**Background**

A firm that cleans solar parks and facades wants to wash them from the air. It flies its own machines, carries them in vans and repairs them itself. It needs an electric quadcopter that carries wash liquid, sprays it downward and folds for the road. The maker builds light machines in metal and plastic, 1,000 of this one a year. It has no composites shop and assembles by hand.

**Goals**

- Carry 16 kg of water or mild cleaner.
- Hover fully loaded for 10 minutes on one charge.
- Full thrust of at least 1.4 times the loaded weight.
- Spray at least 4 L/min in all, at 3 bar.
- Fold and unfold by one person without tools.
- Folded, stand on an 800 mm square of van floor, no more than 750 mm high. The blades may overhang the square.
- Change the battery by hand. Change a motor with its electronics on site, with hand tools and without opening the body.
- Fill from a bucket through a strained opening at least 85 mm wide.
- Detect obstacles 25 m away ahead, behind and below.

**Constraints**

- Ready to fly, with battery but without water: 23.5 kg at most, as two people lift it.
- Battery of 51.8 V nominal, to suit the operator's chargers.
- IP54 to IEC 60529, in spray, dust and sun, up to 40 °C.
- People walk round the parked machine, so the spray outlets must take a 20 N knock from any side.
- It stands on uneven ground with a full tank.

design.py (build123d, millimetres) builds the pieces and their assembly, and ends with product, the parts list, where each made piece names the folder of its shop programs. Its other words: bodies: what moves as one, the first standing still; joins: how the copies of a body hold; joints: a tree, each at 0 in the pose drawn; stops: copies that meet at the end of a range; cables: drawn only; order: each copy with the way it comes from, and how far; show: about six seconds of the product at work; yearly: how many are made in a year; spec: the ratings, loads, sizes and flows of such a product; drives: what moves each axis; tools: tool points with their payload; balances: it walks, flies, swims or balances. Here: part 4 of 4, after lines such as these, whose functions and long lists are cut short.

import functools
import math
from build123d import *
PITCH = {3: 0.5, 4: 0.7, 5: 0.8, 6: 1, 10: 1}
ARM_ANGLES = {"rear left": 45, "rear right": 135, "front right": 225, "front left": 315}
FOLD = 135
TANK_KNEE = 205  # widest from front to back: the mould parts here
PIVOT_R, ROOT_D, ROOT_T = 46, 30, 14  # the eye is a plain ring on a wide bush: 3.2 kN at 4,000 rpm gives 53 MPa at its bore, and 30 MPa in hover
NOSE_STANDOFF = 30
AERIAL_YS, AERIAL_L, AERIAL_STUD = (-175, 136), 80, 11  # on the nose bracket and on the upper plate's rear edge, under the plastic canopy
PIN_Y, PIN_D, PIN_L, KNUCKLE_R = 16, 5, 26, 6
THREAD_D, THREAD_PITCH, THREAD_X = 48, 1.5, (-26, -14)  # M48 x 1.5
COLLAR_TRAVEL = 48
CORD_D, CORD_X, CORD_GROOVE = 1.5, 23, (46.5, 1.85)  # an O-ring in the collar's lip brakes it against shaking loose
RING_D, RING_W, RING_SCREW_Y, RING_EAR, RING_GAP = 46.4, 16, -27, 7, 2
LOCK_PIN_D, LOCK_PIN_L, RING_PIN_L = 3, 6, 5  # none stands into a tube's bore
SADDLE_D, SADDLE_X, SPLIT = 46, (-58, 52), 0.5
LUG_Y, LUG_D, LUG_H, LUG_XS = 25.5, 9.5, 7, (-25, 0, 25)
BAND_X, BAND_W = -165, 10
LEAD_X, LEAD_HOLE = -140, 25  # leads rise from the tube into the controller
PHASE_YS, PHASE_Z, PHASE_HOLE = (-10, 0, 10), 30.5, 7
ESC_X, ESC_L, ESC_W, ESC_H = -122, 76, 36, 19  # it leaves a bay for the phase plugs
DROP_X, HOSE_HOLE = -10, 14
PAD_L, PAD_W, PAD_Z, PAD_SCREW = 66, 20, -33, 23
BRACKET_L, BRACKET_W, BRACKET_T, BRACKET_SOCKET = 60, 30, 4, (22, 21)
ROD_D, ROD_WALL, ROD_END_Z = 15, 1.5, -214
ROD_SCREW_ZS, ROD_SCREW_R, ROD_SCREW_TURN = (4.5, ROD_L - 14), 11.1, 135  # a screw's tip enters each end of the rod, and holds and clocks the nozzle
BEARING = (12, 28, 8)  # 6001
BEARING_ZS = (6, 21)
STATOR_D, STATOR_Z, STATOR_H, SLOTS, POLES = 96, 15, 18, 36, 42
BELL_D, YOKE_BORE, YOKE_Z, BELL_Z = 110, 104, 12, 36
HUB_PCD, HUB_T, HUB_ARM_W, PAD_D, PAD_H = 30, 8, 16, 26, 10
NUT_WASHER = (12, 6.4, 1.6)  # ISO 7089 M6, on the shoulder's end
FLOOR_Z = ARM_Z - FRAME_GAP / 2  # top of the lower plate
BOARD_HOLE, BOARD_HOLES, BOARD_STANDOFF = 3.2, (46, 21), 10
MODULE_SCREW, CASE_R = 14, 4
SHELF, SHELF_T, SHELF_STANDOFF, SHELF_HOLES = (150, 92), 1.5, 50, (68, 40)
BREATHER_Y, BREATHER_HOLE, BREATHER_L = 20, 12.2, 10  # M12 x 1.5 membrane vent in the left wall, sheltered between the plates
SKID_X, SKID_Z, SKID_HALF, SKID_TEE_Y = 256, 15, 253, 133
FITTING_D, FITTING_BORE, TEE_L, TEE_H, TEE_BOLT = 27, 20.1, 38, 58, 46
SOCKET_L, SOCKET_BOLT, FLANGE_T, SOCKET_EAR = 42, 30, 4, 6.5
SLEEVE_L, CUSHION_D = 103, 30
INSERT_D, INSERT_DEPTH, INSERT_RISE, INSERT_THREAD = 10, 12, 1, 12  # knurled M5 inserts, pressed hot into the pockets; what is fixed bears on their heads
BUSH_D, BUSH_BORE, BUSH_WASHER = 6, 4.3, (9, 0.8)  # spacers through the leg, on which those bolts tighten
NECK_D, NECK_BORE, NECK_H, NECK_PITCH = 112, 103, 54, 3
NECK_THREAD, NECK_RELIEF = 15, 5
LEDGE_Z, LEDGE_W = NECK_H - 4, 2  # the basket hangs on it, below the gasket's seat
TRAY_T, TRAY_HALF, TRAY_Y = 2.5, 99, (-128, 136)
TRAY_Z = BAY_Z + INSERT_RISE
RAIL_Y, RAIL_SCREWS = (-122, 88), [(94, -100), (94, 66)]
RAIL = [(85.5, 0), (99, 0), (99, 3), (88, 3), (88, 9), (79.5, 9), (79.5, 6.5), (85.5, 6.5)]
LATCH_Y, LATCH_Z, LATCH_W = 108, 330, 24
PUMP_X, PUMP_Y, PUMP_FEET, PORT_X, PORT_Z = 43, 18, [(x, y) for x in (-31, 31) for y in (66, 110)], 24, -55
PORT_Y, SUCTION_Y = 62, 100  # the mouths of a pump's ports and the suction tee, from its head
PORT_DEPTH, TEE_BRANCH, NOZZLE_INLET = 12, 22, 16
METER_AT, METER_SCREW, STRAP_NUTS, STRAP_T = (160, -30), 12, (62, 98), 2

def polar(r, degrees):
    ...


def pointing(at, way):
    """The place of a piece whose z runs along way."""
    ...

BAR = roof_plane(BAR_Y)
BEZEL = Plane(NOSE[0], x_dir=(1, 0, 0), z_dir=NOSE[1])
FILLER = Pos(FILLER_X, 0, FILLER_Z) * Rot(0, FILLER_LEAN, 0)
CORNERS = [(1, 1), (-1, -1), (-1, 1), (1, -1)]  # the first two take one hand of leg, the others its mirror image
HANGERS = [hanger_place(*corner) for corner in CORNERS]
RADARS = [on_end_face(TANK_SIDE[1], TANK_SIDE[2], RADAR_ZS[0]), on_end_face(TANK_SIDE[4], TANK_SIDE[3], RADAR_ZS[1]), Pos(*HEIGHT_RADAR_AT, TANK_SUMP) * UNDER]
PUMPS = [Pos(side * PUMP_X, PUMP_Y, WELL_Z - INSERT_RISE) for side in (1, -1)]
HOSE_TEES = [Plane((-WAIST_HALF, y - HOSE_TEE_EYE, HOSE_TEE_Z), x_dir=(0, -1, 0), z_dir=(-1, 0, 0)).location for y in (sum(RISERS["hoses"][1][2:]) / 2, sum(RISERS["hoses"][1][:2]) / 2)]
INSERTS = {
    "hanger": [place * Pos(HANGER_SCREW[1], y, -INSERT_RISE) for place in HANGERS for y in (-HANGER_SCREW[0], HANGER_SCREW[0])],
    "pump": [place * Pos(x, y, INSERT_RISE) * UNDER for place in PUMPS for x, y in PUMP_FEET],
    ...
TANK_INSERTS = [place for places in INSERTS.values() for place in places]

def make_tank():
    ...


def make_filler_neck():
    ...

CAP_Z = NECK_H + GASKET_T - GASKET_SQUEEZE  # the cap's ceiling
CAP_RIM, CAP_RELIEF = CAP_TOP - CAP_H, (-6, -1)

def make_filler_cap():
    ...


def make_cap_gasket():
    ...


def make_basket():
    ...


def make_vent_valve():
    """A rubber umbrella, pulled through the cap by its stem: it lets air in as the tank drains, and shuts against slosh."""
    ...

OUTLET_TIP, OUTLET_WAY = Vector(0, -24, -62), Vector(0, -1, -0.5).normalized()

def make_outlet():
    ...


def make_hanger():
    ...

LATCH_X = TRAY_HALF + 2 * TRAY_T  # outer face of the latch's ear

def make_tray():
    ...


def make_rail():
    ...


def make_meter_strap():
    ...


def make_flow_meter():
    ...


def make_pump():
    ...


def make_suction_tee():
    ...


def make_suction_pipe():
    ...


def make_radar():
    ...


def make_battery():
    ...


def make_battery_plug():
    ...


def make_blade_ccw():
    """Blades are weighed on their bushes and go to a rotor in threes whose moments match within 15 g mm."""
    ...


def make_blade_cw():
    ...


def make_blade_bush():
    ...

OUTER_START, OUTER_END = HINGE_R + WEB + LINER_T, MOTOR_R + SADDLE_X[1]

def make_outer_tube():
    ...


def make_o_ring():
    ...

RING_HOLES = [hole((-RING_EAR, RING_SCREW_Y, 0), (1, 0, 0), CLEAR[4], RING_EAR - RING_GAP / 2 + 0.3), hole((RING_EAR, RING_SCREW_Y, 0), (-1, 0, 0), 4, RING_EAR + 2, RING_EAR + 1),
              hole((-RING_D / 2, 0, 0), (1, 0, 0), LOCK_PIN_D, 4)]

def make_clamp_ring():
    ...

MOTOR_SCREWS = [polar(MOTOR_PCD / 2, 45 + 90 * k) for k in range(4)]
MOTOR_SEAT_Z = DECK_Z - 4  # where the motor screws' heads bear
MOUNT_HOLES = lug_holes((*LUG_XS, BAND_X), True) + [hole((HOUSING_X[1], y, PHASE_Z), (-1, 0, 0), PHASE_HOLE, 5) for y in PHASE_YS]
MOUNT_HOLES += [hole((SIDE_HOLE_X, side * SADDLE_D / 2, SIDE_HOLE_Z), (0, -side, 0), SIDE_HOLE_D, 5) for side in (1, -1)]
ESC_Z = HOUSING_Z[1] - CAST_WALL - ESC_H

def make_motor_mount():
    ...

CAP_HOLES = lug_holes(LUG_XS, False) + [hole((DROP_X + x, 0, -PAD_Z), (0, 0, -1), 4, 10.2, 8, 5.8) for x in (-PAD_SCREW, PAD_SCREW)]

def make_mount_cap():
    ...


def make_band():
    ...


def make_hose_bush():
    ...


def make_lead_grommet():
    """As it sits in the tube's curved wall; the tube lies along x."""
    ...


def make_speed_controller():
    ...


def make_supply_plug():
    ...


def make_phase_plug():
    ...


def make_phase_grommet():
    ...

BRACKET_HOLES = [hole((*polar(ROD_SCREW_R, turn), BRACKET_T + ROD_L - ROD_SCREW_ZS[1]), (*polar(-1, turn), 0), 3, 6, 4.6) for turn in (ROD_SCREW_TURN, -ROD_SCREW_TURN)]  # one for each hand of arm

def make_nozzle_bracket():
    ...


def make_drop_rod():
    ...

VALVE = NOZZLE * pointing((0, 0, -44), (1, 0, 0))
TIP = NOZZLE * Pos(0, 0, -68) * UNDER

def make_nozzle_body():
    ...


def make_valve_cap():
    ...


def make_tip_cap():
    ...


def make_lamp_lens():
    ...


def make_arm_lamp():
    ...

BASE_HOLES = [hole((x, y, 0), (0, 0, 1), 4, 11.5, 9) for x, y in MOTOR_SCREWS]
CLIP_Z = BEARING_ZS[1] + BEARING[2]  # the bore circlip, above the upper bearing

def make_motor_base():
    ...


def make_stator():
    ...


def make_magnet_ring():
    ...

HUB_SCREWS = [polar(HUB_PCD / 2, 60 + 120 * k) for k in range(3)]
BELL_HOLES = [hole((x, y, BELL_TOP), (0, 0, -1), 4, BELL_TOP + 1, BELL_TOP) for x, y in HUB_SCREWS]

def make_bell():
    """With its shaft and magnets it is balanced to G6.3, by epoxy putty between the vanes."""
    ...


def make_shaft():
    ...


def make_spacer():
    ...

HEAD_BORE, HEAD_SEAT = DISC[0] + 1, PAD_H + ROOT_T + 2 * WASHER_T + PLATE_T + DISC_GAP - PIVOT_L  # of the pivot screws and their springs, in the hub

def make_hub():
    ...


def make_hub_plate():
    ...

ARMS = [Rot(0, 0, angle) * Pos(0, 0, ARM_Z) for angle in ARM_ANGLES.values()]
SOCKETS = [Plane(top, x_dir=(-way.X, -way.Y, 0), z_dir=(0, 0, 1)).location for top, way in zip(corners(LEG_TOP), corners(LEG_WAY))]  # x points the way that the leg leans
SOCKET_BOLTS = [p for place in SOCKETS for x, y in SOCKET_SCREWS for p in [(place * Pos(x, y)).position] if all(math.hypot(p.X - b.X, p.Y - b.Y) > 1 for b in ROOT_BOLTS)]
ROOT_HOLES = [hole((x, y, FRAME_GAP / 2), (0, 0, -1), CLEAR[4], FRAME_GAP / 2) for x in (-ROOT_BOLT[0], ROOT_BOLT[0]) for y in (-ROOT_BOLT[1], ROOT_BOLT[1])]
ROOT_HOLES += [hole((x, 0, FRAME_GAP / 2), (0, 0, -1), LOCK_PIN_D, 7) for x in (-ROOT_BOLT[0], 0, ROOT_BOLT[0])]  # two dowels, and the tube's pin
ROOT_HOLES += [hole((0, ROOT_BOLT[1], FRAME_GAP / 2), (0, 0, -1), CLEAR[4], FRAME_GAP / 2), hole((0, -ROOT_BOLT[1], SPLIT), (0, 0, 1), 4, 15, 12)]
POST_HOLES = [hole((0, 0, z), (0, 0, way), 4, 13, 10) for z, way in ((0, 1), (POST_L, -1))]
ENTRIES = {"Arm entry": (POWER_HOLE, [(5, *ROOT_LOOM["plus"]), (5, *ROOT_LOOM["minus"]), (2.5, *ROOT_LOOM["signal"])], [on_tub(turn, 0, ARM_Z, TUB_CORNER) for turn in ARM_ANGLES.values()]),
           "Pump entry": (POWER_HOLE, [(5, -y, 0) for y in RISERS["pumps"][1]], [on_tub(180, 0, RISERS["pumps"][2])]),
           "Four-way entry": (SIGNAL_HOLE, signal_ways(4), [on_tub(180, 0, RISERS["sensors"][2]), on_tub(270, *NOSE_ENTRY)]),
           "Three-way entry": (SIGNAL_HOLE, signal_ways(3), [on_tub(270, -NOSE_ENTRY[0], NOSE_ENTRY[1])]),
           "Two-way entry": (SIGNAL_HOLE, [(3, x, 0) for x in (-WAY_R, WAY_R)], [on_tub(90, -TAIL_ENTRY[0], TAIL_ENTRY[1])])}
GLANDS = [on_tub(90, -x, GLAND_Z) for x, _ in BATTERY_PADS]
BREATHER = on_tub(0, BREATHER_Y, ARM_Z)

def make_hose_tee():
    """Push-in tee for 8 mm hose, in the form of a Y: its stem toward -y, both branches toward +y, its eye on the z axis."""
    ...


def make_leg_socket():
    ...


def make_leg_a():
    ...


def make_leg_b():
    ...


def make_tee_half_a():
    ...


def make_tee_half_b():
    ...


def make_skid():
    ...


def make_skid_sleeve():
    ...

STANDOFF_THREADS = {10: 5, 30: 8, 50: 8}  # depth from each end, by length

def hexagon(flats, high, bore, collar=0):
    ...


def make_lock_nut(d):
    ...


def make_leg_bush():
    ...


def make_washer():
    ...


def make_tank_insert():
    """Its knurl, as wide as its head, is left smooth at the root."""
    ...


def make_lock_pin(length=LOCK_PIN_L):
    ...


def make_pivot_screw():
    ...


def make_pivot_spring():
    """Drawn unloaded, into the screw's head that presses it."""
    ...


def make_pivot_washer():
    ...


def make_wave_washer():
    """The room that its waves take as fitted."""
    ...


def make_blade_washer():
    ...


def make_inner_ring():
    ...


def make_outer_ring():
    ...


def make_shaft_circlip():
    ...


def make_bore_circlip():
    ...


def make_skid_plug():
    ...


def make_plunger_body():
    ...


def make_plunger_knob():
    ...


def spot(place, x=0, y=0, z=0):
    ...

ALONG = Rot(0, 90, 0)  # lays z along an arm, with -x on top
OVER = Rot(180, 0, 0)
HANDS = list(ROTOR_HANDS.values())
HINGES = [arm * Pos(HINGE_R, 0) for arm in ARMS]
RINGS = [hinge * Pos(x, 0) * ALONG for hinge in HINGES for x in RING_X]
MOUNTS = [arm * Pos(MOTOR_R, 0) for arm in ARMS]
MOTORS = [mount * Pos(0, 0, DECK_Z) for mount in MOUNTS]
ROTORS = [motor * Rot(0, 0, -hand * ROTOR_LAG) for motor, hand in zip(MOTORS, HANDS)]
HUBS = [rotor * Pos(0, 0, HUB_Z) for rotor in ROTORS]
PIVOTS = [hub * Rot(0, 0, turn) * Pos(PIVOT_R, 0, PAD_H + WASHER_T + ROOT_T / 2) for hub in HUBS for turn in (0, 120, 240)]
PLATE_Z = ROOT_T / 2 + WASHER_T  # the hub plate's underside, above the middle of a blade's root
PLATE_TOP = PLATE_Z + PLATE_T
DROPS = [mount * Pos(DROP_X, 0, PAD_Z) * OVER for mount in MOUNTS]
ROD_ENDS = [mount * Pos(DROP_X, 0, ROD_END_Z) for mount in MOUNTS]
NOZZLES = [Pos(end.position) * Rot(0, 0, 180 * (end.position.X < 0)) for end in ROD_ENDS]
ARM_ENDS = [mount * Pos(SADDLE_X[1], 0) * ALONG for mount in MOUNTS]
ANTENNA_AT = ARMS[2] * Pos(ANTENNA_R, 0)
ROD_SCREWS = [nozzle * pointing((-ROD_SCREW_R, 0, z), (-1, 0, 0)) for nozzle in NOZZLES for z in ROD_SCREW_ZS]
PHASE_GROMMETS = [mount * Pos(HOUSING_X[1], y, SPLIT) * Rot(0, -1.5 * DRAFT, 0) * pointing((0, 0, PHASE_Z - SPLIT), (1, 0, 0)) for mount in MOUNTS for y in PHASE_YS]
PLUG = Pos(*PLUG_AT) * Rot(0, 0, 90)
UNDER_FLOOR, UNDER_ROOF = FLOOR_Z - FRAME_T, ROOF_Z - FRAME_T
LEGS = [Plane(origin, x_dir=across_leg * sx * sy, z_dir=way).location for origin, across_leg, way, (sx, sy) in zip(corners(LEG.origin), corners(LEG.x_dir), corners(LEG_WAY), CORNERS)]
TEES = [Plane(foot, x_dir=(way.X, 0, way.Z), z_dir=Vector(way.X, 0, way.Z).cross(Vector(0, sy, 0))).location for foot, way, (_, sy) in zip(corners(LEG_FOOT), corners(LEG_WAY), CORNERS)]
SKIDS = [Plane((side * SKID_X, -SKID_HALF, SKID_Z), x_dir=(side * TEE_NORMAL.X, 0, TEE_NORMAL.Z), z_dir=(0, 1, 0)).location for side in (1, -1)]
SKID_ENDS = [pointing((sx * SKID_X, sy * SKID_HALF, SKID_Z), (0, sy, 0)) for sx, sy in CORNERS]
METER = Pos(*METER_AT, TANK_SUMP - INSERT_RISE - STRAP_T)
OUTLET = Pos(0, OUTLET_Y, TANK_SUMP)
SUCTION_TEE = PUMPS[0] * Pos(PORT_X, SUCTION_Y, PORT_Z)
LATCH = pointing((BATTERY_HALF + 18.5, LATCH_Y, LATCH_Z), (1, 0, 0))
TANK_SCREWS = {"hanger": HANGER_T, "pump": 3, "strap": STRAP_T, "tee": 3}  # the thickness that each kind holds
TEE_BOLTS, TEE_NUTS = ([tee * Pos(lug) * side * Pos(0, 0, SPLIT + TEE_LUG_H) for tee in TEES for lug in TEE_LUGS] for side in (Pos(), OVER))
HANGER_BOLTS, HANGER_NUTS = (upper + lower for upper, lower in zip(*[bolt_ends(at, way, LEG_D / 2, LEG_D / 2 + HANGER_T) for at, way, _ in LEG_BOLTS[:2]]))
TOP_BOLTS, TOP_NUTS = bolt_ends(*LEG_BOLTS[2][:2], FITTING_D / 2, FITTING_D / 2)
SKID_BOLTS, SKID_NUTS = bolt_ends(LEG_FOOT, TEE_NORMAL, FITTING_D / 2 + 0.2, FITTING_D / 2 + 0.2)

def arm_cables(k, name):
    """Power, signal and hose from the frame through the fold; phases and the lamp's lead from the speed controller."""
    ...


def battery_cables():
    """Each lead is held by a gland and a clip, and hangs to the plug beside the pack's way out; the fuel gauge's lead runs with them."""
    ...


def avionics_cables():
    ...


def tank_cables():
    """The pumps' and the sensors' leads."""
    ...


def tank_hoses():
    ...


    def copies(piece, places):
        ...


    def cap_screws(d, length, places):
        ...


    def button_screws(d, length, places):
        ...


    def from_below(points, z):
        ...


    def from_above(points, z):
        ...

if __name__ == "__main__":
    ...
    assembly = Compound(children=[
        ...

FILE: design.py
        *copies(make_o_ring(), [hinge * Pos(CORD_X, 0) * ALONG for hinge in HINGES]),  # Collar O-ring
        *copies(make_clamp_ring(), RINGS),  # Clamp ring
        *cap_screws(4, 14, [ring * pointing((-RING_EAR, RING_SCREW_Y, 0), (-1, 0, 0)) for ring in RINGS]),  # Ring screw
        *copies(make_lock_pin(RING_PIN_L), [ring * pointing((-RING_D / 2, 0, 0), (-1, 0, 0)) for ring in RINGS]),  # Ring pin
        *copies(make_outer_tube(), [arm * Pos(OUTER_START, 0) * ALONG for arm in ARMS]),  # Outer tube
        *copies(make_motor_mount(), MOUNTS),  # Motor mount
        *copies(make_mount_cap(), [mount * OVER for mount in MOUNTS]),  # Mount cap
        *copies(make_band(), [mount * Pos(BAND_X, 0) * OVER for mount in MOUNTS] + [ANTENNA_AT * OVER]),  # Band
        *cap_screws(4, 14, [mount * OVER * Pos(x, y, SPLIT + LUG_H) for mount in MOUNTS for x in (*LUG_XS, BAND_X) for y in (-LUG_Y, LUG_Y)]),  # Mount screw
        *copies(make_speed_controller(), [mount * Pos(ESC_X, 0, ESC_Z) for mount in MOUNTS]),  # Speed controller
        *copies(make_supply_plug(), [mount * Pos(LEAD_X, 0, ESC_Z) for mount in MOUNTS]),  # Supply plug
        *copies(make_phase_plug(), [mount * Pos(ESC_X + ESC_L / 2, y, PHASE_Z) * ALONG for mount in MOUNTS for y in PHASE_YS]),  # Phase plug
        *copies(make_phase_grommet(), PHASE_GROMMETS),  # Phase grommet
        *copies(make_lead_grommet(), [mount * Pos(LEAD_X, 0) for mount in MOUNTS]),  # Lead grommet
        *copies(make_hose_bush(), [mount * Pos(DROP_X, 0, PAD_Z) for mount in MOUNTS]),  # Hose bush
        *copies(make_lamp_lens(), ARM_ENDS),  # Lamp lens
        *copies(make_arm_lamp(), ARM_ENDS[:2]),  # Green lamp
        *copies(make_arm_lamp(), ARM_ENDS[2:]),  # Red lamp
        *copies(make_nozzle_bracket(), DROPS),  # Nozzle bracket
        *cap_screws(4, 10, [drop * Pos(x, 0, BRACKET_T) for drop in DROPS for x in (-PAD_SCREW, PAD_SCREW)]),  # Bracket screw
        *copies(make_drop_rod(), NOZZLES),  # Drop rod
        *cap_screws(3, 5, ROD_SCREWS),  # Rod screw
        *copies(make_nozzle_body(), NOZZLES),  # Nozzle body
        *copies(make_valve_cap(), [nozzle * VALVE for nozzle in NOZZLES]),  # Valve cap
        *copies(make_tip_cap(), [nozzle * TIP for nozzle in NOZZLES]),  # Nozzle tip

        *copies(make_motor_base(), MOTORS),  # Motor base
        *cap_screws(4, 10, [mount * Pos(x, y, MOTOR_SEAT_Z) * OVER for mount in MOUNTS for x, y in MOTOR_SCREWS]),  # Motor screw
        *copies(make_stator(), [motor * Pos(0, 0, STATOR_Z) for motor in MOTORS]),  # Stator
        *copies(make_outer_ring(), [motor * Pos(0, 0, z) for motor in MOTORS for z in BEARING_ZS]),  # Bearing outer ring
        *copies(make_inner_ring(), [motor * Pos(0, 0, z) for motor in MOTORS for z in BEARING_ZS]),  # Bearing inner ring
        *copies(make_spacer(), [motor * Pos(0, 0, BEARING_ZS[0] + BEARING[2]) for motor in MOTORS]),  # Bearing spacer
        *copies(make_bore_circlip(), [motor * Pos(0, 0, CLIP_Z) for motor in MOTORS]),  # Bore circlip
        *copies(make_wave_washer(), [rotor * Pos(0, 0, CLIP_Z) for rotor in ROTORS]),  # Wave washer
        *copies(make_shaft(), ROTORS),  # Motor shaft
        *copies(make_shaft_circlip(), [rotor * Pos(0, 0, BEARING_ZS[0] - 1) for rotor in ROTORS]),  # Shaft circlip
        *copies(make_bell(), [rotor * Pos(0, 0, BELL_Z) for rotor in ROTORS]),  # Motor bell
        *copies(make_magnet_ring(), [rotor * Pos(0, 0, YOKE_Z) for rotor in ROTORS]),  # Magnet ring
        *copies(make_hub(), HUBS),  # Hub
        *cap_screws(4, 16, [hub * Pos(x, y, HUB_T) for hub in HUBS for x, y in HUB_SCREWS]),  # Hub screw
        *copies(make_pivot_screw(), [pivot * Pos(0, 0, PLATE_TOP) * OVER for pivot in PIVOTS]),  # Pivot screw
        *copies(make_pivot_spring(), [pivot * Pos(0, 0, HEAD_SEAT - PAD_H - PLATE_Z) * OVER for pivot in PIVOTS]),  # Pivot spring
        *copies(make_blade_bush(), [pivot * Pos(0, 0, -ROOT_T / 2) for pivot in PIVOTS]),  # Blade bush
        *copies(make_blade_washer(), [pivot * Pos(0, 0, z) for pivot in PIVOTS for z in (-PLATE_Z, ROOT_T / 2)]),  # Blade washer
        *copies(make_blade_ccw(), [pivot for k, pivot in enumerate(PIVOTS) if HANDS[k // 3] > 0]),  # Anticlockwise blade
        *copies(make_blade_cw(), [pivot for k, pivot in enumerate(PIVOTS) if HANDS[k // 3] < 0]),  # Clockwise blade
        *copies(make_hub_plate(), [hub * Pos(0, 0, PAD_H + 2 * PLATE_Z) for hub in HUBS]),  # Hub plate
        *copies(make_pivot_washer(), [pivot * Pos(0, 0, PLATE_TOP) for pivot in PIVOTS]),  # Pivot washer
        *copies(make_lock_nut(6), [pivot * Pos(0, 0, PLATE_TOP + NUT_WASHER[2]) for pivot in PIVOTS]),  # Pivot nut

        *copies(make_leg_socket(), SOCKETS),  # Leg socket
        *cap_screws(4, 12, from_below(SOCKET_BOLTS, UNDER_FLOOR - FLANGE_T)),  # Socket bolt
        *copies(make_lock_nut(4), from_above(SOCKET_BOLTS, FLOOR_Z)),  # Socket nut
        *copies(make_leg_a(), LEGS[:2]),  # Leg A
        *copies(make_leg_b(), LEGS[2:]),  # Leg B
        *copies(make_tee_half_a(), TEES),  # Tee half A
        *copies(make_tee_half_b(), [tee * OVER for tee in TEES]),  # Tee half B
        *cap_screws(3, 16, TEE_BOLTS),  # Tee bolt
        *copies(make_lock_nut(3), TEE_NUTS),  # Tee nut
        *copies(make_skid(), SKIDS),  # Skid
        *cap_screws(4, 35, TOP_BOLTS + SKID_BOLTS),  # Leg bolt
        *copies(make_lock_nut(4), TOP_NUTS + SKID_NUTS),  # Leg nut
        *copies(make_skid_sleeve(), [end * Pos(0, 0, SKID_TEE_Y + (TEE_L + SLEEVE_L) / 2 - SKID_HALF) for end in SKID_ENDS]),  # Skid sleeve
        *copies(make_skid_plug(), SKID_ENDS),  # Skid plug

        make_tank(),  # Tank-1
        *copies(make_tank_insert(), TANK_INSERTS),  # Tank insert
        *copies(make_hanger(), HANGERS),  # Tank hanger
        *copies(make_hose_tee(), HOSE_TEES),  # Hose tee
        *button_screws(5, 12, [place * Pos(0, 0, INSERT_RISE + t) for use, t in TANK_SCREWS.items() for place in INSERTS[use]]),  # Tank screw
        *copies(make_leg_bush(), [bolt * OVER for bolt in HANGER_BOLTS]),  # Leg bush
        *copies(make_washer(), HANGER_BOLTS),  # Hanger washer
        *cap_screws(4, 30, [bolt * Pos(0, 0, BUSH_WASHER[1]) for bolt in HANGER_BOLTS]),  # Hanger bolt
        *copies(make_lock_nut(4), HANGER_NUTS),  # Hanger nut
        FILLER * make_filler_neck(),  # Filler neck-1
        FILLER * Pos(0, 0, LEDGE_Z) * make_basket(),  # Filler basket-1
        FILLER * Pos(0, 0, NECK_H) * make_cap_gasket(),  # Cap gasket-1
        FILLER * Pos(0, 0, CAP_Z) * make_vent_valve(),  # Vent valve-1
        FILLER * Pos(0, 0, CAP_Z) * make_filler_cap(),  # Filler cap-1
        OUTLET * make_outlet(),  # Tank outlet-1
        *copies(make_pump(), PUMPS),  # Pump
        SUCTION_TEE * make_suction_tee(),  # Suction tee-1
        PUMPS[0] * pointing((PORT_X, PORT_Y - PORT_DEPTH, PORT_Z), (0, 1, 0)) * make_suction_pipe(),  # Suction pipe-1
        Pos(0, METER_AT[1], METER.position.Z) * make_meter_strap(),  # Meter strap-1
        METER * make_flow_meter(),  # Flow meter-1
        *cap_screws(3, 8, [METER * Pos(x, 0, STRAP_T) for x in (-METER_SCREW, METER_SCREW)]),  # Meter screw
        *copies(make_radar(), RADARS),  # Radar
        *cap_screws(5, 20, [place * Pos(0, 0, INSERT_RISE + 10) for place in INSERTS["radar"]]),  # Radar screw
        Pos(0, 0, TRAY_Z) * make_tray(),  # Battery tray-1
        *copies(make_rail(), [Pos(0, sum(RAIL_Y) / 2, TRAY_Z + TRAY_T) * Rot(0, 0, turn) for turn in (0, 180)]),  # Battery rail
        *button_screws(5, 16, [place * Pos(0, 0, INSERT_RISE + TRAY_T + RAIL[2][1]) for place in INSERTS["rail"]]),  # Rail screw
        LATCH * make_plunger_body(),  # Latch body-1
        LATCH * make_plunger_knob(),  # Latch knob-1
        pointing((LATCH_X, LATCH_Y, LATCH_Z), (1, 0, 0)) * hexagon(16, 5, 10),  # Latch nut-1
        make_battery(),  # Battery-1
        PLUG * make_battery_plug(),  # Battery plug-1
    ])


# ---------------------------------------------------------------- product

def named(piece, first, count=1):
    return [f"{piece}-{first + n + 1}" for n in range(count)]


def on_arm(k, **counts):
    """The copies on arm k of pieces that each arm has so many of."""
    return [copy for piece, count in counts.items() for copy in named(piece.replace("_", " "), k * count, count)]


def blades(k):
    return named("Anticlockwise blade" if HANDS[k] > 0 else "Clockwise blade", 3 * HANDS[:k].count(HANDS[k]), 3)


def lamp(k):
    return f"{'Green' if k < 2 else 'Red'} lamp-{k % 2 + 1}"


def made(folder, material, finish, **more):
    return {"folder": folder, "material": material, "finish": finish, **more}


def bought(name, material, finish, grams, **more):
    return {"bought": name, "material": material, "finish": finish, "grams": grams, **more}


def thread(d, pitch, start, end, male=False):
    return {"male": male, "d": d, "pitch": pitch, "from": list(start), "to": list(end)}


def tapped(d, points, z0, z1):
    return [thread(d, PITCH[d], (x, y, z0), (x, y, z1)) for x, y in points]


def standoff(length, grams):
    ends = tapped(3, [(0, 0)], 0, STANDOFF_THREADS[length]) + tapped(3, [(0, 0)], length, length - STANDOFF_THREADS[length])
    return bought(f"hexagon standoff M3 x {length}, female-female, 5.5 across flats, brass", "brass", "brass", grams, threads=ends)


def threads_of(holes):
    return [thread(h["d"], PITCH[h["d"]], h["at"], Vector(h["at"]) + Vector(h["along"]) * h["tap"]) for h in holes if h["tap"]]


def put(copies, way=None, travel=30, **more):
    step = {"put": [copies] if isinstance(copies, str) else copies, **more}
    return step if way is None else {**step, "from": [round(v, 4) for v in way], "travel": travel}


def group(name, steps, way, travel):
    return [{"group": name, "steps": steps}, put("@" + name, way, travel)]


def axis(place):
    return Plane(place).z_dir


ABOVE, BELOW = (0, 0, 1), (0, 0, -1)


def motor_steps(k):
    n, (lower, upper) = k + 1, zip(on_arm(k, Bearing_outer_ring=2), on_arm(k, Bearing_inner_ring=2))
    bell = [put(f"Motor bell-{n}"), put(f"Motor shaft-{n}", ABOVE, 50), put(f"Magnet ring-{n}", BELOW, 40)]
    return [put(f"Motor base-{n}"), put(list(lower), ABOVE), put(f"Bearing spacer-{n}", ABOVE), put(list(upper), ABOVE), put(f"Bore circlip-{n}", ABOVE, 10), put(f"Stator-{n}", ABOVE),
            put(f"Wave washer-{n}", ABOVE, 10), *group(f"bell {n}", bell, ABOVE, 45), put(f"Shaft circlip-{n}", BELOW, 10)]

def arm_steps(k):
    """The root clamp is shut on the finished arm, which then comes to the frame as one."""
    n, out = k + 1, Vector(*polar(1, list(ARM_ANGLES.values())[k]))
    (inner_ring, outer_ring), (inner_liner, outer_liner), (low_screw, high_screw) = (on_arm(k, **{piece: 2}) for piece in ("Clamp_ring", "Fold_liner", "Rod_screw"))
    (lower, upper), dowels, aside = on_arm(k, Root_clamp=2), on_arm(k, Root_dowel=4), axis(ROD_SCREWS[2 * k])
    mount = [put(f"Motor mount-{n}"), put(f"Speed controller-{n}", BELOW, 50), put(f"Supply plug-{n}", BELOW, 20), put(on_arm(k, Phase_plug=3), out, 40), put(on_arm(k, Phase_grommet=3), out, 10),
             *group(f"motor {n}", motor_steps(k), ABOVE, 40), put(on_arm(k, Motor_screw=4), BELOW)]
    nozzle = [put(f"Nozzle body-{n}"), put(f"Valve cap-{n}", axis(NOZZLES[k] * VALVE), 20), put(f"Nozzle tip-{n}", axis(NOZZLES[k] * TIP), 20)]
    return [put(f"Hinge fork-{n}"), put(f"Hinge tongue-{n}", out), put(f"Hinge pin-{n}", ABOVE, 40), *group(f"collar {n}", [put(f"Lock collar-{n}"), put(f"Collar O-ring-{n}", out, 10)], out, 125),
            put(inner_ring, -out, 20), put(outer_ring, out, 20), put(inner_liner, -out, 80), put(outer_liner, out, 95),
            put(f"Inner tube-{n}", -out, 70), put(f"Outer tube-{n}", out, 85), put(on_arm(k, Ring_pin=2), ABOVE, 10), put(on_arm(k, Ring_screw=2), ABOVE, 20), put(f"Arm seal-{n}", -out, 100),
            put(upper, ABOVE), put(f"Root pin-{n}", ABOVE, 10), put(lower, BELOW), put(f"Clamp screw-{n}", ABOVE, 40), put(dowels[:2], BELOW, 10), put(dowels[2:], ABOVE, 10),
            put(f"Lead grommet-{n}", ABOVE, 15), *group(f"motor unit {n}", mount, ABOVE, 30), put([f"Mount cap-{n}", f"Band-{n}"], BELOW), put(on_arm(k, Mount_screw=8), BELOW), put(f"Hose bush-{n}", BELOW, 20),
            *group(f"lamp {n}", [put(f"Lamp lens-{n}"), put(lamp(k), -out, 20)], out, 15), put(f"Nozzle bracket-{n}", BELOW, 10), put(on_arm(k, Bracket_screw=2), BELOW),
            put(f"Drop rod-{n}", BELOW), put(high_screw, aside, 10), *group(f"nozzle {n}", nozzle, BELOW, 30), put(low_screw, aside, 10)]


def propeller_steps(k):
    n, washers = k + 1, on_arm(k, Blade_washer=6)
    steps = [put(f"Hub-{n}"), put(on_arm(k, Pivot_spring=3), BELOW, 10), put(on_arm(k, Pivot_screw=3), BELOW, 45), put(washers[::2], ABOVE),
             *[step for blade, bush in zip(blades(k), on_arm(k, Blade_bush=3)) for step in group(blade.lower(), [put(bush), put(blade, ABOVE)], ABOVE, 40)],
             put(washers[1::2], ABOVE), put(f"Hub plate-{n}", ABOVE, 20),
             put(on_arm(k, Pivot_washer=3), ABOVE, 15), put(on_arm(k, Pivot_nut=3), ABOVE, 15)]
    return [*group(f"propeller {n}", steps, ABOVE, 15), put(on_arm(k, Hub_screw=3), ABOVE, 40)]


def one_by_one(piece, places, travel, first=0):
    """Copies that each come in along their own axis."""
    return [put(copy, axis(place), travel) for copy, place in zip(named(piece, first, len(places)), places)]


def tank_steps():
    steps = [put("Tank-1"), *one_by_one("Tank insert", TANK_INSERTS, 15), put("Filler neck-1", axis(FILLER), 10), put("Tank outlet-1", BELOW), *one_by_one("Hose tee", HOSE_TEES, 10),
             *one_by_one("Tank hanger", HANGERS, 10), put(named("Pump", 0, 2), BELOW, 60), put("Suction pipe-1", (0, 1, 0), 20), put("Suction tee-1", (0, 1, 0), 20),
             *group("meter", [put("Meter strap-1"), put("Flow meter-1", BELOW, 10), put(named("Meter screw", 0, 2), ABOVE, 15)], BELOW, 10),
             *one_by_one("Tank screw", [place for use in TANK_SCREWS for place in INSERTS[use]], 20), *one_by_one("Radar", RADARS, 10), *one_by_one("Radar screw", INSERTS["radar"], 30),
             put("Battery tray-1", ABOVE), put(named("Battery rail", 0, 2), ABOVE, 50), put(named("Rail screw", 0, 4), ABOVE)]
    latch = [put(["Latch body-1", "Latch knob-1"]), put("Latch nut-1", (-1, 0, 0), 20)]
    return steps + group("latch", latch, (1, 0, 0), 25)


def bay_steps():
    """The tub drops through the upper plate; the board and the shelf come out of it from above, with the frame left whole."""
    tub = [put("Tub-1"), put("Tub gasket-1", ABOVE, 10), *[step for name, (_, _, places) in ENTRIES.items() for step in one_by_one(name, places, 10)]]
    shelf = [put("Shelf-1"), put("Power module-1", BELOW, 10), put(named("Module screw", 0, 2), ABOVE, 15), put(["Damping pad-1", "Radio link-1", "RTK receiver-1"], ABOVE, 10),
             put("Flight controller-1", ABOVE, 10), put(named("Module screw", 2, 4), BELOW, 15)]
    return [*group("tub", tub, ABOVE, 60), put(named("Lead gland", 0, 2), path=[[0, 12, 0], [0, 0, -20], [0, 75, 0]]),
            *one_by_one("Gland locknut", [gland * OVER for gland in GLANDS], 10), put("Breather-1", axis(BREATHER), 80), put("Breather locknut-1", -axis(BREATHER), 10),
            put(named("Board standoff", 0, 4) + named("Shelf standoff", 0, 4), ABOVE, 90), put(named("Tub screw", 0, 8), BELOW, 10), put("Distribution board-1", ABOVE, 80), put(named("Board screw", 0, 4), ABOVE, 10),
            *group("shelf", shelf, ABOVE, 50), put(named("Shelf screw", 0, 4), ABOVE, 10), put("Tub lid-1", ABOVE, 10), put(named("Lid screw", 0, 8), ABOVE, 15)]


def order():
    upper = [put("Upper plate-1"), put(named("Post", 0, 4) + named("Nose standoff", 0, 4), ABOVE, 10), put(named("Post screw", 0, 4) + named("Nose screw", 0, 4), BELOW, 15),
             put("Aerial-2", ABOVE, 15), put("Aerial nut-2", BELOW, 15), put(named("Lead clip", 0, 2), BELOW, 10), put(named("Clip screw", 0, 2), BELOW, 20), put(named("Clip nut", 0, 2), ABOVE, 15)]
    nose = [put("Nose bezel-1"), put(["Searchlight-1", "Searchlight-2", "Camera-1"], -BEZEL.z_dir, 20), put("Nose bracket-1", -BEZEL.z_dir, 25), put(named("Bezel screw", 0, 2), -BEZEL.z_dir, 10),
            put("Compass-1", ABOVE, 10), put(named("Compass screw", 0, 2), BELOW, 15), put("Aerial-1", ABOVE, 15), put("Aerial nut-1", BELOW, 15)]
    legs = named("Leg A", 0, 2) + named("Leg B", 0, 2)
    steps = [put("Lower plate-1"), put(named("Leg socket", 0, 4), BELOW, 10), put(named("Socket bolt", 0, 8), BELOW, 15), put(named("Socket nut", 0, 8), ABOVE, 10)]
    for k in range(4):
        steps += group(f"arm {k + 1}", arm_steps(k), ABOVE, 50) + [put(f"Clamp screw-{k + 5}", BELOW, 40)]
    steps += [put("Cable grip-1", ABOVE, 10), *group("upper deck", upper, ABOVE, 30), put(named("Seal cradle", 0, 4), BELOW),
              put(named("Root bolt", 0, 4) + named("Long root bolt", 0, 12), BELOW, 70), put(named("Root nut", 0, 16), ABOVE, 10), *bay_steps(),
              *group("nose", nose, ABOVE, 10), put(named("Nose screw", 4, 4), ABOVE, 10)]
    steps += [put(leg, -axis(place), 40) for leg, place in zip(legs, LEGS)] + one_by_one("Leg bolt", TOP_BOLTS, 40) + one_by_one("Leg nut", TOP_NUTS, 10)
    steps += group("tank", tank_steps(), BELOW, 330) + one_by_one("Leg bush", HANGER_BOLTS, 25) + one_by_one("Hanger washer", HANGER_BOLTS, 10)
    steps += one_by_one("Hanger bolt", HANGER_BOLTS, 35) + one_by_one("Hanger nut", HANGER_NUTS, 10)
    steps += one_by_one("Tee half A", TEES, 15) + one_by_one("Tee half B", [tee * OVER for tee in TEES], 15) + one_by_one("Tee bolt", TEE_BOLTS, 20) + one_by_one("Tee nut", TEE_NUTS, 10)
    steps += [put(named("Skid", 0, 2), (0, 1, 0), 420)] + one_by_one("Leg bolt", SKID_BOLTS, 40, 4) + one_by_one("Leg nut", SKID_NUTS, 10, 4)
    steps += one_by_one("Skid plug", SKID_ENDS, 15) + one_by_one("Skid sleeve", SKID_ENDS, 110)
    steps += [put("Canopy-1", ABOVE, 200), put(named("Canopy screw", 0, 4), ABOVE, 50), *group("top", [put("Top panel-1"), put("Light bar-1", BAR.z_dir, 10)], ABOVE, 40)]
    steps += [put("Antenna stand-1", ABOVE), put("Antenna-1", ABOVE, 10), put("Band-5", BELOW), put(named("Antenna screw", 0, 2), BELOW, 55)]
    steps += [put("Filler basket-1", axis(FILLER), 55), *group("cap", [put("Filler cap-1"), put(["Cap gasket-1", "Vent valve-1"], -axis(FILLER), 25)], axis(FILLER), 25)]
    for k in range(4):
        steps += propeller_steps(k)
    return steps + [put("Battery-1", (0, 1, 0), 330, aside={"Latch knob-1": [5, 0, 0]}), put("Battery plug-1", (-1, 0, 0), 20)]


BLADE_RANGE = (-107, 121)  # of an anticlockwise blade: to its hub, and to the next blade
UNSCREWED = 360 * COLLAR_TRAVEL / THREAD_PITCH
STOWED = -110  # a rotor's angle for folding: its blades trail outside the arm
bodies, joints, stops, drives, stowed = {"frame": ["Lower plate-1"]}, [], [], [], {}
joins = [["Damping pad-1", "Shelf-1", "glue"], ["Flight controller-1", "Damping pad-1", "glue"], ["Top panel-1", "Canopy-1", "snap"], ["Light bar-1", "Top panel-1", "glue"],
         *[[copy, "Nose bezel-1", "glue"] for copy in ("Searchlight-1", "Searchlight-2", "Camera-1")], ["Filler neck-1", "Tank-1", "weld"], ["Tank outlet-1", "Tank-1", "weld"],
         ["Cap gasket-1", "Filler cap-1", "press"], ["Vent valve-1", "Filler cap-1", "snap"], ["Filler basket-1", "Filler neck-1", "rests"], ["Cable grip-1", "Lower plate-1", "glue"],
         ["Tub gasket-1", "Tub-1", "glue"], *[[copy, "Tub-1", "snap"] for name, (_, _, places) in ENTRIES.items() for copy in named(name, 0, len(places))],
         ["Suction pipe-1", "Pump-1", "press"], ["Suction pipe-1", "Suction tee-1", "press"],  # held by the push-in sockets' collets
         ["Battery plug-1", "Battery-1", "press"],  # held by its sprung contacts
         *[[insert, "Tank-1", "press"] for insert in named("Tank insert", 0, len(TANK_INSERTS))]]
for k, name in enumerate(ARM_ANGLES):
    n, arm, rotor, collar = k + 1, f"{name} arm", f"{name} rotor", f"lock collar of the arm fold, {name}"
    pivots, limits = [f"{name} blade {j}" for j in (1, 2, 3)], sorted(HANDS[k] * angle for angle in BLADE_RANGE)
    bodies[arm] = [lamp(k), *[on_arm(k, **{piece: 2})[1] for piece in ("Clamp_ring", "Ring_screw", "Ring_pin", "Fold_liner")],
                   *on_arm(k, Hinge_tongue=1, Outer_tube=1, Motor_mount=1, Mount_cap=1, Band=1, Mount_screw=8, Speed_controller=1, Lead_grommet=1, Hose_bush=1, Lamp_lens=1, Nozzle_bracket=1, Bracket_screw=2, Drop_rod=1, Nozzle_body=1,
                           Valve_cap=1, Nozzle_tip=1, Rod_screw=2, Supply_plug=1, Phase_plug=3, Phase_grommet=3, Motor_base=1, Motor_screw=4, Stator=1, Bearing_outer_ring=2, Bearing_spacer=1, Bore_circlip=1)]
    bodies[collar] = [f"Lock collar-{n}", f"Collar O-ring-{n}"]
    bodies[rotor] = on_arm(k, Motor_bell=1, Motor_shaft=1, Shaft_circlip=1, Bearing_inner_ring=2, Magnet_ring=1, Hub=1, Hub_screw=3, Pivot_screw=3, Blade_washer=6, Hub_plate=1, Pivot_nut=3,
                           Wave_washer=1, Pivot_spring=3, Pivot_washer=3)
    eyes = list(zip(blades(k), on_arm(k, Blade_bush=3)))
    bodies.update({pivot: list(eye) for pivot, eye in zip(pivots, eyes)})
    folded = {rotor: STOWED, pivots[1]: limits[0] + 2, pivots[2]: limits[1] - 2, collar: UNSCREWED}
    stowed.update(folded)
    joints += [{"name": f"{name} fold", "type": "hinge", "on": "frame", "moves": arm, "at": list(spot(HINGES[k], 0, PIN_Y)), "axis": ABOVE, "range": [0, FOLD], "after": folded,
                "holds_by": [f"Hinge pin-{n}", f"Hinge tongue-{n}"]},
               # The collar turns eight times in the fork's thread, then slides 36 mm and stays captive on the outer arm
               {"name": collar, "type": "screw", "on": arm, "moves": collar, "at": list(spot(HINGES[k])), "axis": list(axis(HINGES[k] * ALONG)), "pitch": THREAD_PITCH, "range": [0, UNSCREWED], "comes_out": True},
               {"name": rotor, "type": "hinge", "on": arm, "moves": rotor, "at": list(spot(MOTORS[k])), "axis": ABOVE},
               # Spin pulls the blades straight; at rest the disc springs' drag keeps them where they are put
               *[{"name": pivot, "type": "hinge", "on": rotor, "moves": pivot, "at": list(spot(place)), "axis": ABOVE, "range": limits, "holds_by": [washer, blade]}
                 for pivot, place, washer, blade in zip(pivots, PIVOTS[3 * k:], on_arm(k, Blade_washer=6)[::2], blades(k))]]
    stops += [{"joint": f"{name} fold", "at": angle, "between": [f"Hinge tongue-{n}", f"Hinge fork-{n}"]} for angle in (0, FOLD)]
    drives.append({"joint": rotor, "by": [f"Stator-{n}", f"Magnet ring-{n}"], "rated": 4.2, "peak": 6.3, "speed": 24000})  # loaded hover takes 3.9 N m at 3,000 rpm
    joins += [[f"Root pin-{n}", f"Root clamp-{2 * n}", "press"], [f"Arm seal-{n}", f"Inner tube-{n}", "press"], [f"Hinge pin-{n}", f"Hinge fork-{n}", "press"],
              [f"Inner tube-{n}", f"Hinge fork-{n}", "clamp"], [f"Outer tube-{n}", f"Hinge tongue-{n}", "clamp"],
              *[[ring, half, "clamp"] for ring, half in zip(on_arm(k, Clamp_ring=2), on_arm(k, Hinge_fork=1, Hinge_tongue=1))], *[[pin, ring, "press"] for pin, ring in zip(on_arm(k, Ring_pin=2), on_arm(k, Clamp_ring=2))],
              [f"Speed controller-{n}", f"Motor mount-{n}", "glue"], [f"Lamp lens-{n}", f"Outer tube-{n}", "glue"], [lamp(k), f"Lamp lens-{n}", "glue"],
              [f"Collar O-ring-{n}", f"Lock collar-{n}", "snap"], [f"Lead grommet-{n}", f"Outer tube-{n}", "snap"], [f"Hose bush-{n}", f"Mount cap-{n}", "press"],
              *[[plug, f"Speed controller-{n}", "press"] for plug in on_arm(k, Supply_plug=1, Phase_plug=3)], *[[copy, f"Motor mount-{n}", "snap"] for copy in on_arm(k, Phase_grommet=3)],
              *[[dowel, on_arm(k, Root_clamp=2)[j // 2], "press"] for j, dowel in enumerate(on_arm(k, Root_dowel=4))], *[[*eye, "overmould"] for eye in eyes],
              [f"Stator-{n}", f"Motor base-{n}", "glue"], [f"Magnet ring-{n}", f"Motor bell-{n}", "glue"], [f"Motor shaft-{n}", f"Motor bell-{n}", "press"],
              *[[ring, f"Motor base-{n}", "press"] for ring in on_arm(k, Bearing_outer_ring=2)],
              [f"Bore circlip-{n}", f"Motor base-{n}", "snap"], [f"Shaft circlip-{n}", f"Motor shaft-{n}", "snap"],
              *[[f"Skid {part}-{n}", f"Skid-{1 + (CORNERS[k][0] < 0)}", "press"] for part in ("plug", "sleeve")]]
bodies.update({"cap": ["Filler cap-1", "Cap gasket-1", "Vent valve-1"], "latch": ["Latch knob-1"]})
joints += [{"name": "filler cap", "type": "screw", "on": "frame", "moves": "cap", "at": list(FILLER.position), "axis": list(axis(FILLER)), "pitch": NECK_PITCH, "range": [0, 2520], "comes_out": True},
           {"name": "battery latch", "type": "slide", "on": "frame", "moves": "latch", "at": list(LATCH.position), "axis": [1, 0, 0], "range": [0, 5]}]

ALLOY, CAST, SHEET, NYLON, ANODISED, PAINTED, BLACK, ORANGE = "aluminium 6061-T6", "aluminium A380", "aluminium 5052-H32", "PA6-GF30", "black anodised", "black paint", "black plastic", "#ff9410 plastic"
NOZZLE_UNIT, PLUNGER = "spray nozzle with 8 mm push-in inlet, anti-drip valve, strainer and 110-03 flat fan tip", "index plunger M10x1, pin 5, travel 5, no rest position"
# Screws that go into tapped metal take medium thread lock
# Ring, mount and antenna screws draw die-cast clamps shut across a gap: they are tightened to 0.6 N m and no more
SCREWS = {"ISO4762 M3x5": ["Rod screw"], "ISO4762 M3x6": ["Board screw", "Shelf screw"], "ISO4762 M3x8": ["Nose screw", "Module screw", "Meter screw", "Compass screw", "Tub screw"], "ISO4762 M3x16": ["Tee bolt"],
          "ISO4762 M4x10": ["Post screw", "Bracket screw", "Motor screw"], "ISO4762 M4x12": ["Socket bolt"], "ISO4762 M4x14": ["Ring screw", "Mount screw"], "ISO4762 M4x16": ["Hub screw"],
          "ISO4762 M4x30": ["Hanger bolt"], "ISO4762 M4x35": ["Leg bolt", "Clamp screw"], "ISO4762 M4x50": ["Antenna screw"], "ISO4762 M4x60": ["Root bolt"], "ISO4762 M4x65": ["Long root bolt"],
          "ISO4762 M5x12": ["Clip screw"], "ISO4762 M5x20": ["Radar screw"], "ISO7089 M4": ["Hanger washer"], "ISO7089 M6": ["Pivot washer"], "ISO7380 M4x10": ["Canopy screw"],
          "ISO7380 M5x12": ["Tank screw"], "ISO7380 M5x16": ["Rail screw"], "TAPPING 2.9x9.5": ["Bezel screw", "Lid screw"], "ISO10511 M3": ["Tee nut"], "ISO10511 M4": ["Root nut", "Socket nut", "Leg nut", "Hanger nut"],
          "ISO7040 M5": ["Clip nut"], "ISO7040 M6": ["Pivot nut"], "ISO4035 M6": ["Aerial nut"], "ISO4035 M10x1": ["Latch nut"]}
MOTOR_UNIT, SPRING_STEEL = "frameless outrunner motor 9618, 100 rpm/V, 52 V 2500 W", "stainless spring steel 301"
rotors = [f"{name} rotor" for name in ARM_ANGLES]

product = {
    "name": "Folding spray quadcopter",
    "yearly": 1000,
    "pieces": {
        "Lower plate": made("lower_plate", "carbon fibre", BLACK),  # carbon plates and tubes come ready cut and drilled, their edges sealed
        "Upper plate": made("upper_plate", "carbon fibre", BLACK),
        "Root clamp": made("root_clamp", ALLOY, ANODISED, threads=threads_of(ROOT_HOLES)),
        "Post": made("post", ALLOY, "aluminium", threads=threads_of(POST_HOLES)),
        "Canopy": made("canopy", "ASA", ORANGE),
        "Top panel": made("top_panel", "ASA", "#303030 plastic"),
        "Arm seal": made("arm_seal", "rubber EPDM", "black rubber"),
        "Seal cradle": made("seal_cradle", SHEET, ANODISED),
        "Cable grip": made("cable_grip", "rubber EPDM", "black rubber"),
        "Nose bezel": made("nose_bezel", "PC", BLACK),
        "Nose bracket": made("nose_bracket", SHEET, ANODISED),
        "Distribution board": made("distribution_board", "FR4", "green plastic"),
        "Damping pad": made("damping_pad", "silicone", "grey rubber"),
        "Tub": made("tub", "ASA", BLACK),
        "Tub lid": made("tub_lid", "ASA", BLACK),
        "Tub gasket": made("tub_gasket", "foam", "black rubber"),
        "Shelf": made("shelf", SHEET, ANODISED),
        "Antenna stand": made("antenna_stand", NYLON, BLACK),
        "Inner tube": made("inner_tube", "carbon fibre", BLACK),
        "Outer tube": made("outer_tube", "carbon fibre", BLACK),
        "Hinge fork": made("hinge_fork", ALLOY, ANODISED, threads=[thread(THREAD_D, THREAD_PITCH, (THREAD_X[0], 0, 0), (THREAD_X[1], 0, 0), True)]),
        "Hinge tongue": made("hinge_tongue", ALLOY, ANODISED),
        "Fold liner": made("fold_liner", "PP", BLACK),
        "Lock collar": made("lock_collar", ALLOY, ANODISED, threads=[thread(THREAD_D, THREAD_PITCH, (0, 0, THREAD_X[0]), (0, 0, THREAD_X[1]))]),
        "Clamp ring": made("clamp_ring", CAST, PAINTED, threads=threads_of(RING_HOLES)),
        "Motor mount": made("motor_mount", CAST, PAINTED, threads=threads_of(MOUNT_HOLES)),
        "Mount cap": made("mount_cap", CAST, PAINTED, threads=threads_of(CAP_HOLES)),
        "Band": made("band", CAST, PAINTED),
        "Hose bush": made("hose_bush", "rubber EPDM", "black rubber"),
        "Lamp lens": made("lamp_lens", "PC", "clear"),
        "Nozzle bracket": made("nozzle_bracket", NYLON, BLACK, threads=threads_of(BRACKET_HOLES)),
        "Drop rod": made("drop_rod", ALLOY, ANODISED),
        "Motor base": made("motor_base", CAST, PAINTED, threads=threads_of(BASE_HOLES)),
        "Motor bell": made("motor_bell", CAST, PAINTED, threads=threads_of(BELL_HOLES)),
        "Motor shaft": made("motor_shaft", "stainless steel 303", "stainless steel"),
        "Bearing spacer": made("bearing_spacer", ALLOY, "aluminium"),
        "Hub": made("hub", "aluminium 7075-T6", ANODISED),
        "Hub plate": made("hub_plate", "aluminium 7075-T6", ANODISED),
        "Anticlockwise blade": made("blade_ccw", NYLON, "#404040 plastic"),
        "Clockwise blade": made("blade_cw", NYLON, "#404040 plastic"),
        "Blade bush": made("blade_bush", ALLOY, "aluminium"),
        "Leg socket": made("leg_socket", CAST, PAINTED),
        "Leg A": made("leg_a", ALLOY, ANODISED),
        "Leg B": made("leg_b", ALLOY, ANODISED),
        "Tee half A": made("tee_half_a", NYLON, BLACK),
        "Tee half B": made("tee_half_b", NYLON, BLACK),
        "Skid": made("skid", ALLOY, ANODISED),
        "Skid sleeve": made("skid_sleeve", "foam", "#ff9410 rubber"),
        "Tank": made("tank", "HDPE", "white plastic"),
        "Tank hanger": made("tank_hanger", SHEET, ANODISED),
        "Filler neck": made("filler_neck", "HDPE", "white plastic", threads=[thread(NECK_D, NECK_PITCH, (0, 0, NECK_H - NECK_THREAD), (0, 0, NECK_H - 1), True)]),
        "Filler cap": made("filler_cap", "PP", "#242424 plastic", threads=[thread(NECK_D, NECK_PITCH, (0, 0, CAP_RIM + 0.5), (0, 0, CAP_RELIEF[0]))]),
        "Cap gasket": made("cap_gasket", "rubber EPDM", "black rubber"),
        "Suction pipe": made("suction_pipe", "PA6", BLACK),
        "Meter strap": made("meter_strap", SHEET, ANODISED),
        "Battery tray": made("battery_tray", SHEET, "aluminium", threads=[thread(10, 1, (LATCH_X - TRAY_T, LATCH_Y, LATCH_Z - TRAY_Z), (LATCH_X, LATCH_Y, LATCH_Z - TRAY_Z))]),
        "Battery rail": made("battery_rail", ALLOY, "aluminium"),

        "Battery": bought("lithium polymer pack 14S, 51.8 V 20 Ah, 240 A, with fuse, protection, thermistor and CAN fuel gauge", "PC-ABS", "#e8781c plastic", 6500),
        "Battery plug": bought("anti-spark battery plug, 60 V 240 A, with two data pins", "PA6", BLACK, 45),
        "Supply plug": bought("sealed keyed plug, 60 V, two 60 A and four signal pins", "PA6", BLACK, 7),
        "Phase plug": bought("sleeved bullet plug 4 mm, 70 A", "brass", BLACK, 2.5),
        "Stator": bought(MOTOR_UNIT, "copper", "copper", 480),
        "Magnet ring": bought(MOTOR_UNIT, "steel", PAINTED, 240),
        "Speed controller": bought("potted brushless speed controller, 14S, 80 A, with 5 V lamp output", "aluminium", BLACK, 110),
        "Flight controller": bought("agricultural flight controller with inertial sensors and CAN, 5 V 5 W", "aluminium", "dark grey paint", 90),
        "Power module": bought("power module, 60 V in, two 5 V 3 A and one 12 V 3 A outputs, fused", "aluminium", "dark grey paint", 50, threads=tapped(3, [(-MODULE_SCREW, 0), (MODULE_SCREW, 0)], 0, 8)),
        "Radio link": bought("control and video radio 2.4 GHz, two aerial ports, 5 V 4 W", "aluminium", "dark grey paint", 60, threads=tapped(3, [(0, -MODULE_SCREW), (0, MODULE_SCREW)], 0, 8)),
        "RTK receiver": bought("RTK satellite receiver, 5 V 1 W", "aluminium", "dark grey paint", 55, threads=tapped(3, [(0, -MODULE_SCREW), (0, MODULE_SCREW)], 0, 8)),
        "Antenna": bought("active satellite patch antenna, 5 V 0.1 W", "ASA", BLACK, 70, threads=tapped(4, [(0, -LUG_Y), (0, LUG_Y)], 0, 10)),
        "Aerial": bought("dipole aerial 2.4 GHz, 2 dBi, M6 stud, IP67", "TPU", BLACK, 9, threads=[thread(6, PITCH[6], (0, 0, 0), (0, 0, -AERIAL_STUD), True)]),
        "Compass": bought("potted three-axis compass module, CAN, 5 V 0.2 W, IP67", "ASA", BLACK, 12, threads=tapped(3, [(-MODULE_SCREW, 0), (MODULE_SCREW, 0)], 0, 8)),
        "Radar": bought("millimetre-wave radar 30 m, 12 V 2.5 W, IP67", "PBT-GF30", "#282828 plastic", 110),
        "Camera": bought("live-view camera, 5 V 1.5 W, IP67", "aluminium", BLACK, 18),
        "Searchlight": bought("LED searchlight, 12 V 3 W, with driver and heat sink, IP67", "aluminium", "white plastic", 16),
        "Light bar": bought("potted LED status light bar, 5 V 1 W", "PC", ORANGE, 14),
        "Green lamp": bought("LED navigation lamp, green, 5 V 1 W", "PC", "green plastic", 5),
        "Red lamp": bought("LED navigation lamp, red, 5 V 1 W", "PC", "#ff4010 plastic", 5),
        "Pump": bought("brushless diaphragm pump with driver and push-in ports, 44-61 V 60 W, 5 L/min, 3.5 bar, IP67", "PA6", BLACK, 340),
        "Flow meter": bought("turbine flow meter with push-in ports, 0.5-8 L/min, 5 V", "PA6", BLACK, 45, threads=tapped(3, [(-METER_SCREW, 0), (METER_SCREW, 0)], 0, -8)),
        "Tank outlet": bought("spin-weld tank outlet with strainer and 12 mm push-in elbow", "HDPE", BLACK, 35),
        "Filler basket": bought("filler strainer basket, 100 mm", "PP", "white plastic", 22),
        "Suction tee": bought("push-in hose tee 12 mm", "acetal (POM)", BLACK, 22),
        "Vent valve": bought("umbrella air valve 12 mm, opens at 5 mbar", "silicone", "black rubber", 0.2),
        "Collar O-ring": {"bought": "ORING 44x1.5", "material": "rubber EPDM"},
        "Lead grommet": bought("rubber grommet for a 25 mm hole, 25 x 19, 1.5 mm panel", "rubber", "black rubber", 3, flexible=True),
        "Phase grommet": bought("rubber grommet for a 7 mm hole, 7 x 4.5, 2.5 mm panel", "rubber", "black rubber", 0.2, flexible=True),
        **{name: bought(f"split cable entry grommet for a {d} mm hole, {len(ways)} ways, 2 mm panel, IP65", "rubber EPDM", "black rubber", round(d * d / 170, 1), flexible=True) for name, (d, ways, _) in ENTRIES.items()},
        "Lead gland": bought("nylon screw gland M16 x 1.5 for an 8 mm lead, IP68", "PA6", BLACK, 6.4, threads=[thread(16, 1.5, (0, 0, 0), (0, 0, -7.5), True)]),
        "Gland locknut": bought("gland locknut M16 x 1.5, nylon", "PA6", BLACK, 1.3, threads=[thread(16, 1.5, (0, 0, 0), (0, 0, 5))]),
        "Breather": bought("screw-in membrane vent M12 x 1.5 with O-ring, ePTFE, 1.6 L/min at 70 mbar, IP67", "PA6", BLACK, 1.8, threads=[thread(12, 1.5, (0, 0, 0), (0, 0, -BREATHER_L), True)]),
        "Breather locknut": bought("gland locknut M12 x 1.5, nylon", "PA6", BLACK, 0.8, threads=[thread(12, 1.5, (0, 0, 0), (0, 0, 5))]),
        "Lead clip": bought("cushioned loop clamp for an 8 mm lead, stainless band, M5 eye", "stainless steel 304", "stainless steel", 5.8),
        "Leg bush": bought("stainless round spacer M4 x 20, plain, outside 6", "stainless steel 304", "stainless steel", 2.2),
        "Hose tee": bought("push-in hose tee 8 mm with fixing eye", "acetal (POM)", BLACK, 12),
        "Nozzle body": bought(NOZZLE_UNIT, "PA6", BLACK, 26, threads=[thread(3, PITCH[3], *[(-r, 0, ROD_SCREW_ZS[0]) for r in (ROD_SCREW_R, ROD_D / 2)])]),
        "Valve cap": bought(NOZZLE_UNIT, "acetal (POM)", "#e6dc32 plastic", 9),
        "Nozzle tip": bought(NOZZLE_UNIT, "acetal (POM)", "#e6dc32 plastic", 7),
        "Bearing outer ring": {"bought": "BEARING 6001"},  # with rubber seals on both sides
        "Bearing inner ring": {"bought": "BEARING 6001"},
        "Blade washer": bought("PTFE thrust washer 8.2 x 24 x 1", "PTFE", BLACK, 0.9),
        "Pivot spring": bought("disc spring DIN 2093 C, 16 x 8.2 x 0.4, 154 N", SPRING_STEEL, "stainless steel", 0.47, flexible=True),
        "Wave washer": bought("wave spring washer 17 x 12.2 x 0.3, 60 N at 0.8 high, free 1.5", SPRING_STEEL, "stainless steel", 0.3, flexible=True),
        "Hinge pin": bought("coiled spring pin ISO 8750 5 x 26", SPRING_STEEL, "stainless steel", 2.6),
        "Bore circlip": bought("bore circlip DIN 472 28 x 1.2, groove 29.4 x 1.3", SPRING_STEEL, "stainless steel", 1.8, flexible=True),
        "Shaft circlip": bought("shaft circlip DIN 471 12 x 1, groove 11.5 x 1.1", SPRING_STEEL, "stainless steel", 0.5, flexible=True),
        "Root pin": bought("slotted spring pin ISO 8752 3 x 6", SPRING_STEEL, "stainless steel", 0.2, flexible=True),
        "Root dowel": bought("slotted spring pin ISO 8752 3 x 6", SPRING_STEEL, "stainless steel", 0.2, flexible=True),
        "Ring pin": bought("slotted spring pin ISO 8752 3 x 5", SPRING_STEEL, "stainless steel", 0.17, flexible=True),
        "Pivot screw": bought("shoulder screw 8 x 25, M6, ISO 7379, 12.9, black zinc flake", "zinc flake steel", "blackened steel", 17, threads=[thread(6, PITCH[6], (0, 0, -2.6), (0, 0, -11), True)]),
        "Board standoff": standoff(BOARD_STANDOFF, 1.76),
        "Nose standoff": standoff(NOSE_STANDOFF, 5.93),
        "Shelf standoff": standoff(SHELF_STANDOFF, 10.38),
        "Tank insert": bought("blind knurled heat-set insert M5, 10 x 13, anodised aluminium", "aluminium", "aluminium", 2, threads=tapped(5, [(0, 0)], INSERT_RISE, INSERT_RISE - INSERT_THREAD)),
        "Skid plug": bought("tube end plug or cap, plug for tube dia. 20 x 1-2", "LDPE", BLACK, 2),
        "Latch body": bought(PLUNGER, "stainless steel 303", "stainless steel", 10, threads=[thread(10, 1, (0, 0, -1), (0, 0, -17), True)]),
        "Latch knob": bought(PLUNGER, "stainless steel pin with a pa6 knob", "black", 10),
        **{piece: {"bought": size, "material": "stainless steel A2", "finish": "blackened steel"} for size, pieces in SCREWS.items() for piece in pieces},
    },
    "bodies": bodies,
    "joins": joins,
    "joints": joints,
    "stops": stops,
    "drives": drives,
    "balances": True,
    "tools": [{"on": "Tank-1", "at": [0, 0, TANK_KNEE], "payload_kg": 16}],
    # Battery rail, 51.8 V, 110 A in loaded hover and 225 A at most: battery, plug and two 8 mm leads to the distribution board. The plug is the only hard isolator.
    #   The pack's fuel gauge sends current, charge left and temperature to the flight controller by a 3 mm CAN lead from the same plug.
    #   Each speed controller, 55 A at most: two 5 mm leads through its arm to its supply plug. It drives its stator by three plugged 4.5 mm phase leads, 66 A at most, without sensors, and feeds its arm's lamp with 5 V.
    #   Each pump, 1.2 A, fused on the board: one four-core lead to its built-in driver, with the speed signal.
    #   Power module, 1.5 A, fused on the board: one four-core lead, which also carries the pumps' signals.
    # 5 V rail, 2 x 3 A from the power module: flight controller, and through it the radio link with the camera, the RTK receiver with its antenna, the compass, the light bar and the flow meter.
    #   The radio link has a coaxial lead to each of its two aerials.
    # 12 V rail, 3 A from the power module, through the flight controller: two searchlights and three radars.
    # The flight controller commands each speed controller by a 2.5 mm lead through its arm, and stops all drives on the radio's disarm command.
    # Board, power module, flight controller, radio and receiver lie in the sealed tub; no hose enters it, and its breather evens out the pressure.
    # Water: outlet, flow meter, suction tee, two pumps, a hose tee for each on the tank's side, and one unbroken hose through each arm and rod to its nozzle; 2.4 L/min at 3 bar from each pump.
    "cables": battery_cables() + avionics_cables() + tank_cables() + tank_hoses() + [line for k, name in enumerate(ARM_ANGLES) for line in arm_cables(k, name)],
    "order": order(),
    "show": [{"light": True, "seconds": 0.3},
             {"move": {rotor: hand * 1440 for rotor, hand in zip(rotors, HANDS)}, "seconds": 3, "steady": True},
             {"move": {**stowed, **{rotor: hand * 1440 + STOWED for rotor, hand in zip(rotors, HANDS)}}, "seconds": 1.4},
             {"move": {f"{name} fold": FOLD for name in ARM_ANGLES}, "seconds": 1.6}],
    "spec": {"grams": 23500, "volts": 51.8, "watts": 5700, "ip": 54, "run_hours": 0.17,
             "loads": [{"on": "Hub-1", "newtons": 162, "way": ABOVE, "at": list(spot(HUBS[0]))},  # a rotor's full thrust
                       {"on": "Tank-1", "newtons": 250, "way": BELOW, "at": [0, 0, TANK_KNEE]}],  # 16 kg of water in a climb at full thrust
             "flows": [{"of": "water", "bar": 0.03, "in": list(spot(FILLER, z=-60)), "out": list(OUTLET.position + OUTLET_TIP - OUTLET_WAY * 2), "bore": 4},
                       {"of": "water", "bar": 3.5, "in": list(spot(ROD_ENDS[0], z=2)), "out": list(spot(NOZZLES[0] * TIP, z=20)), "bore": 1}]},
}
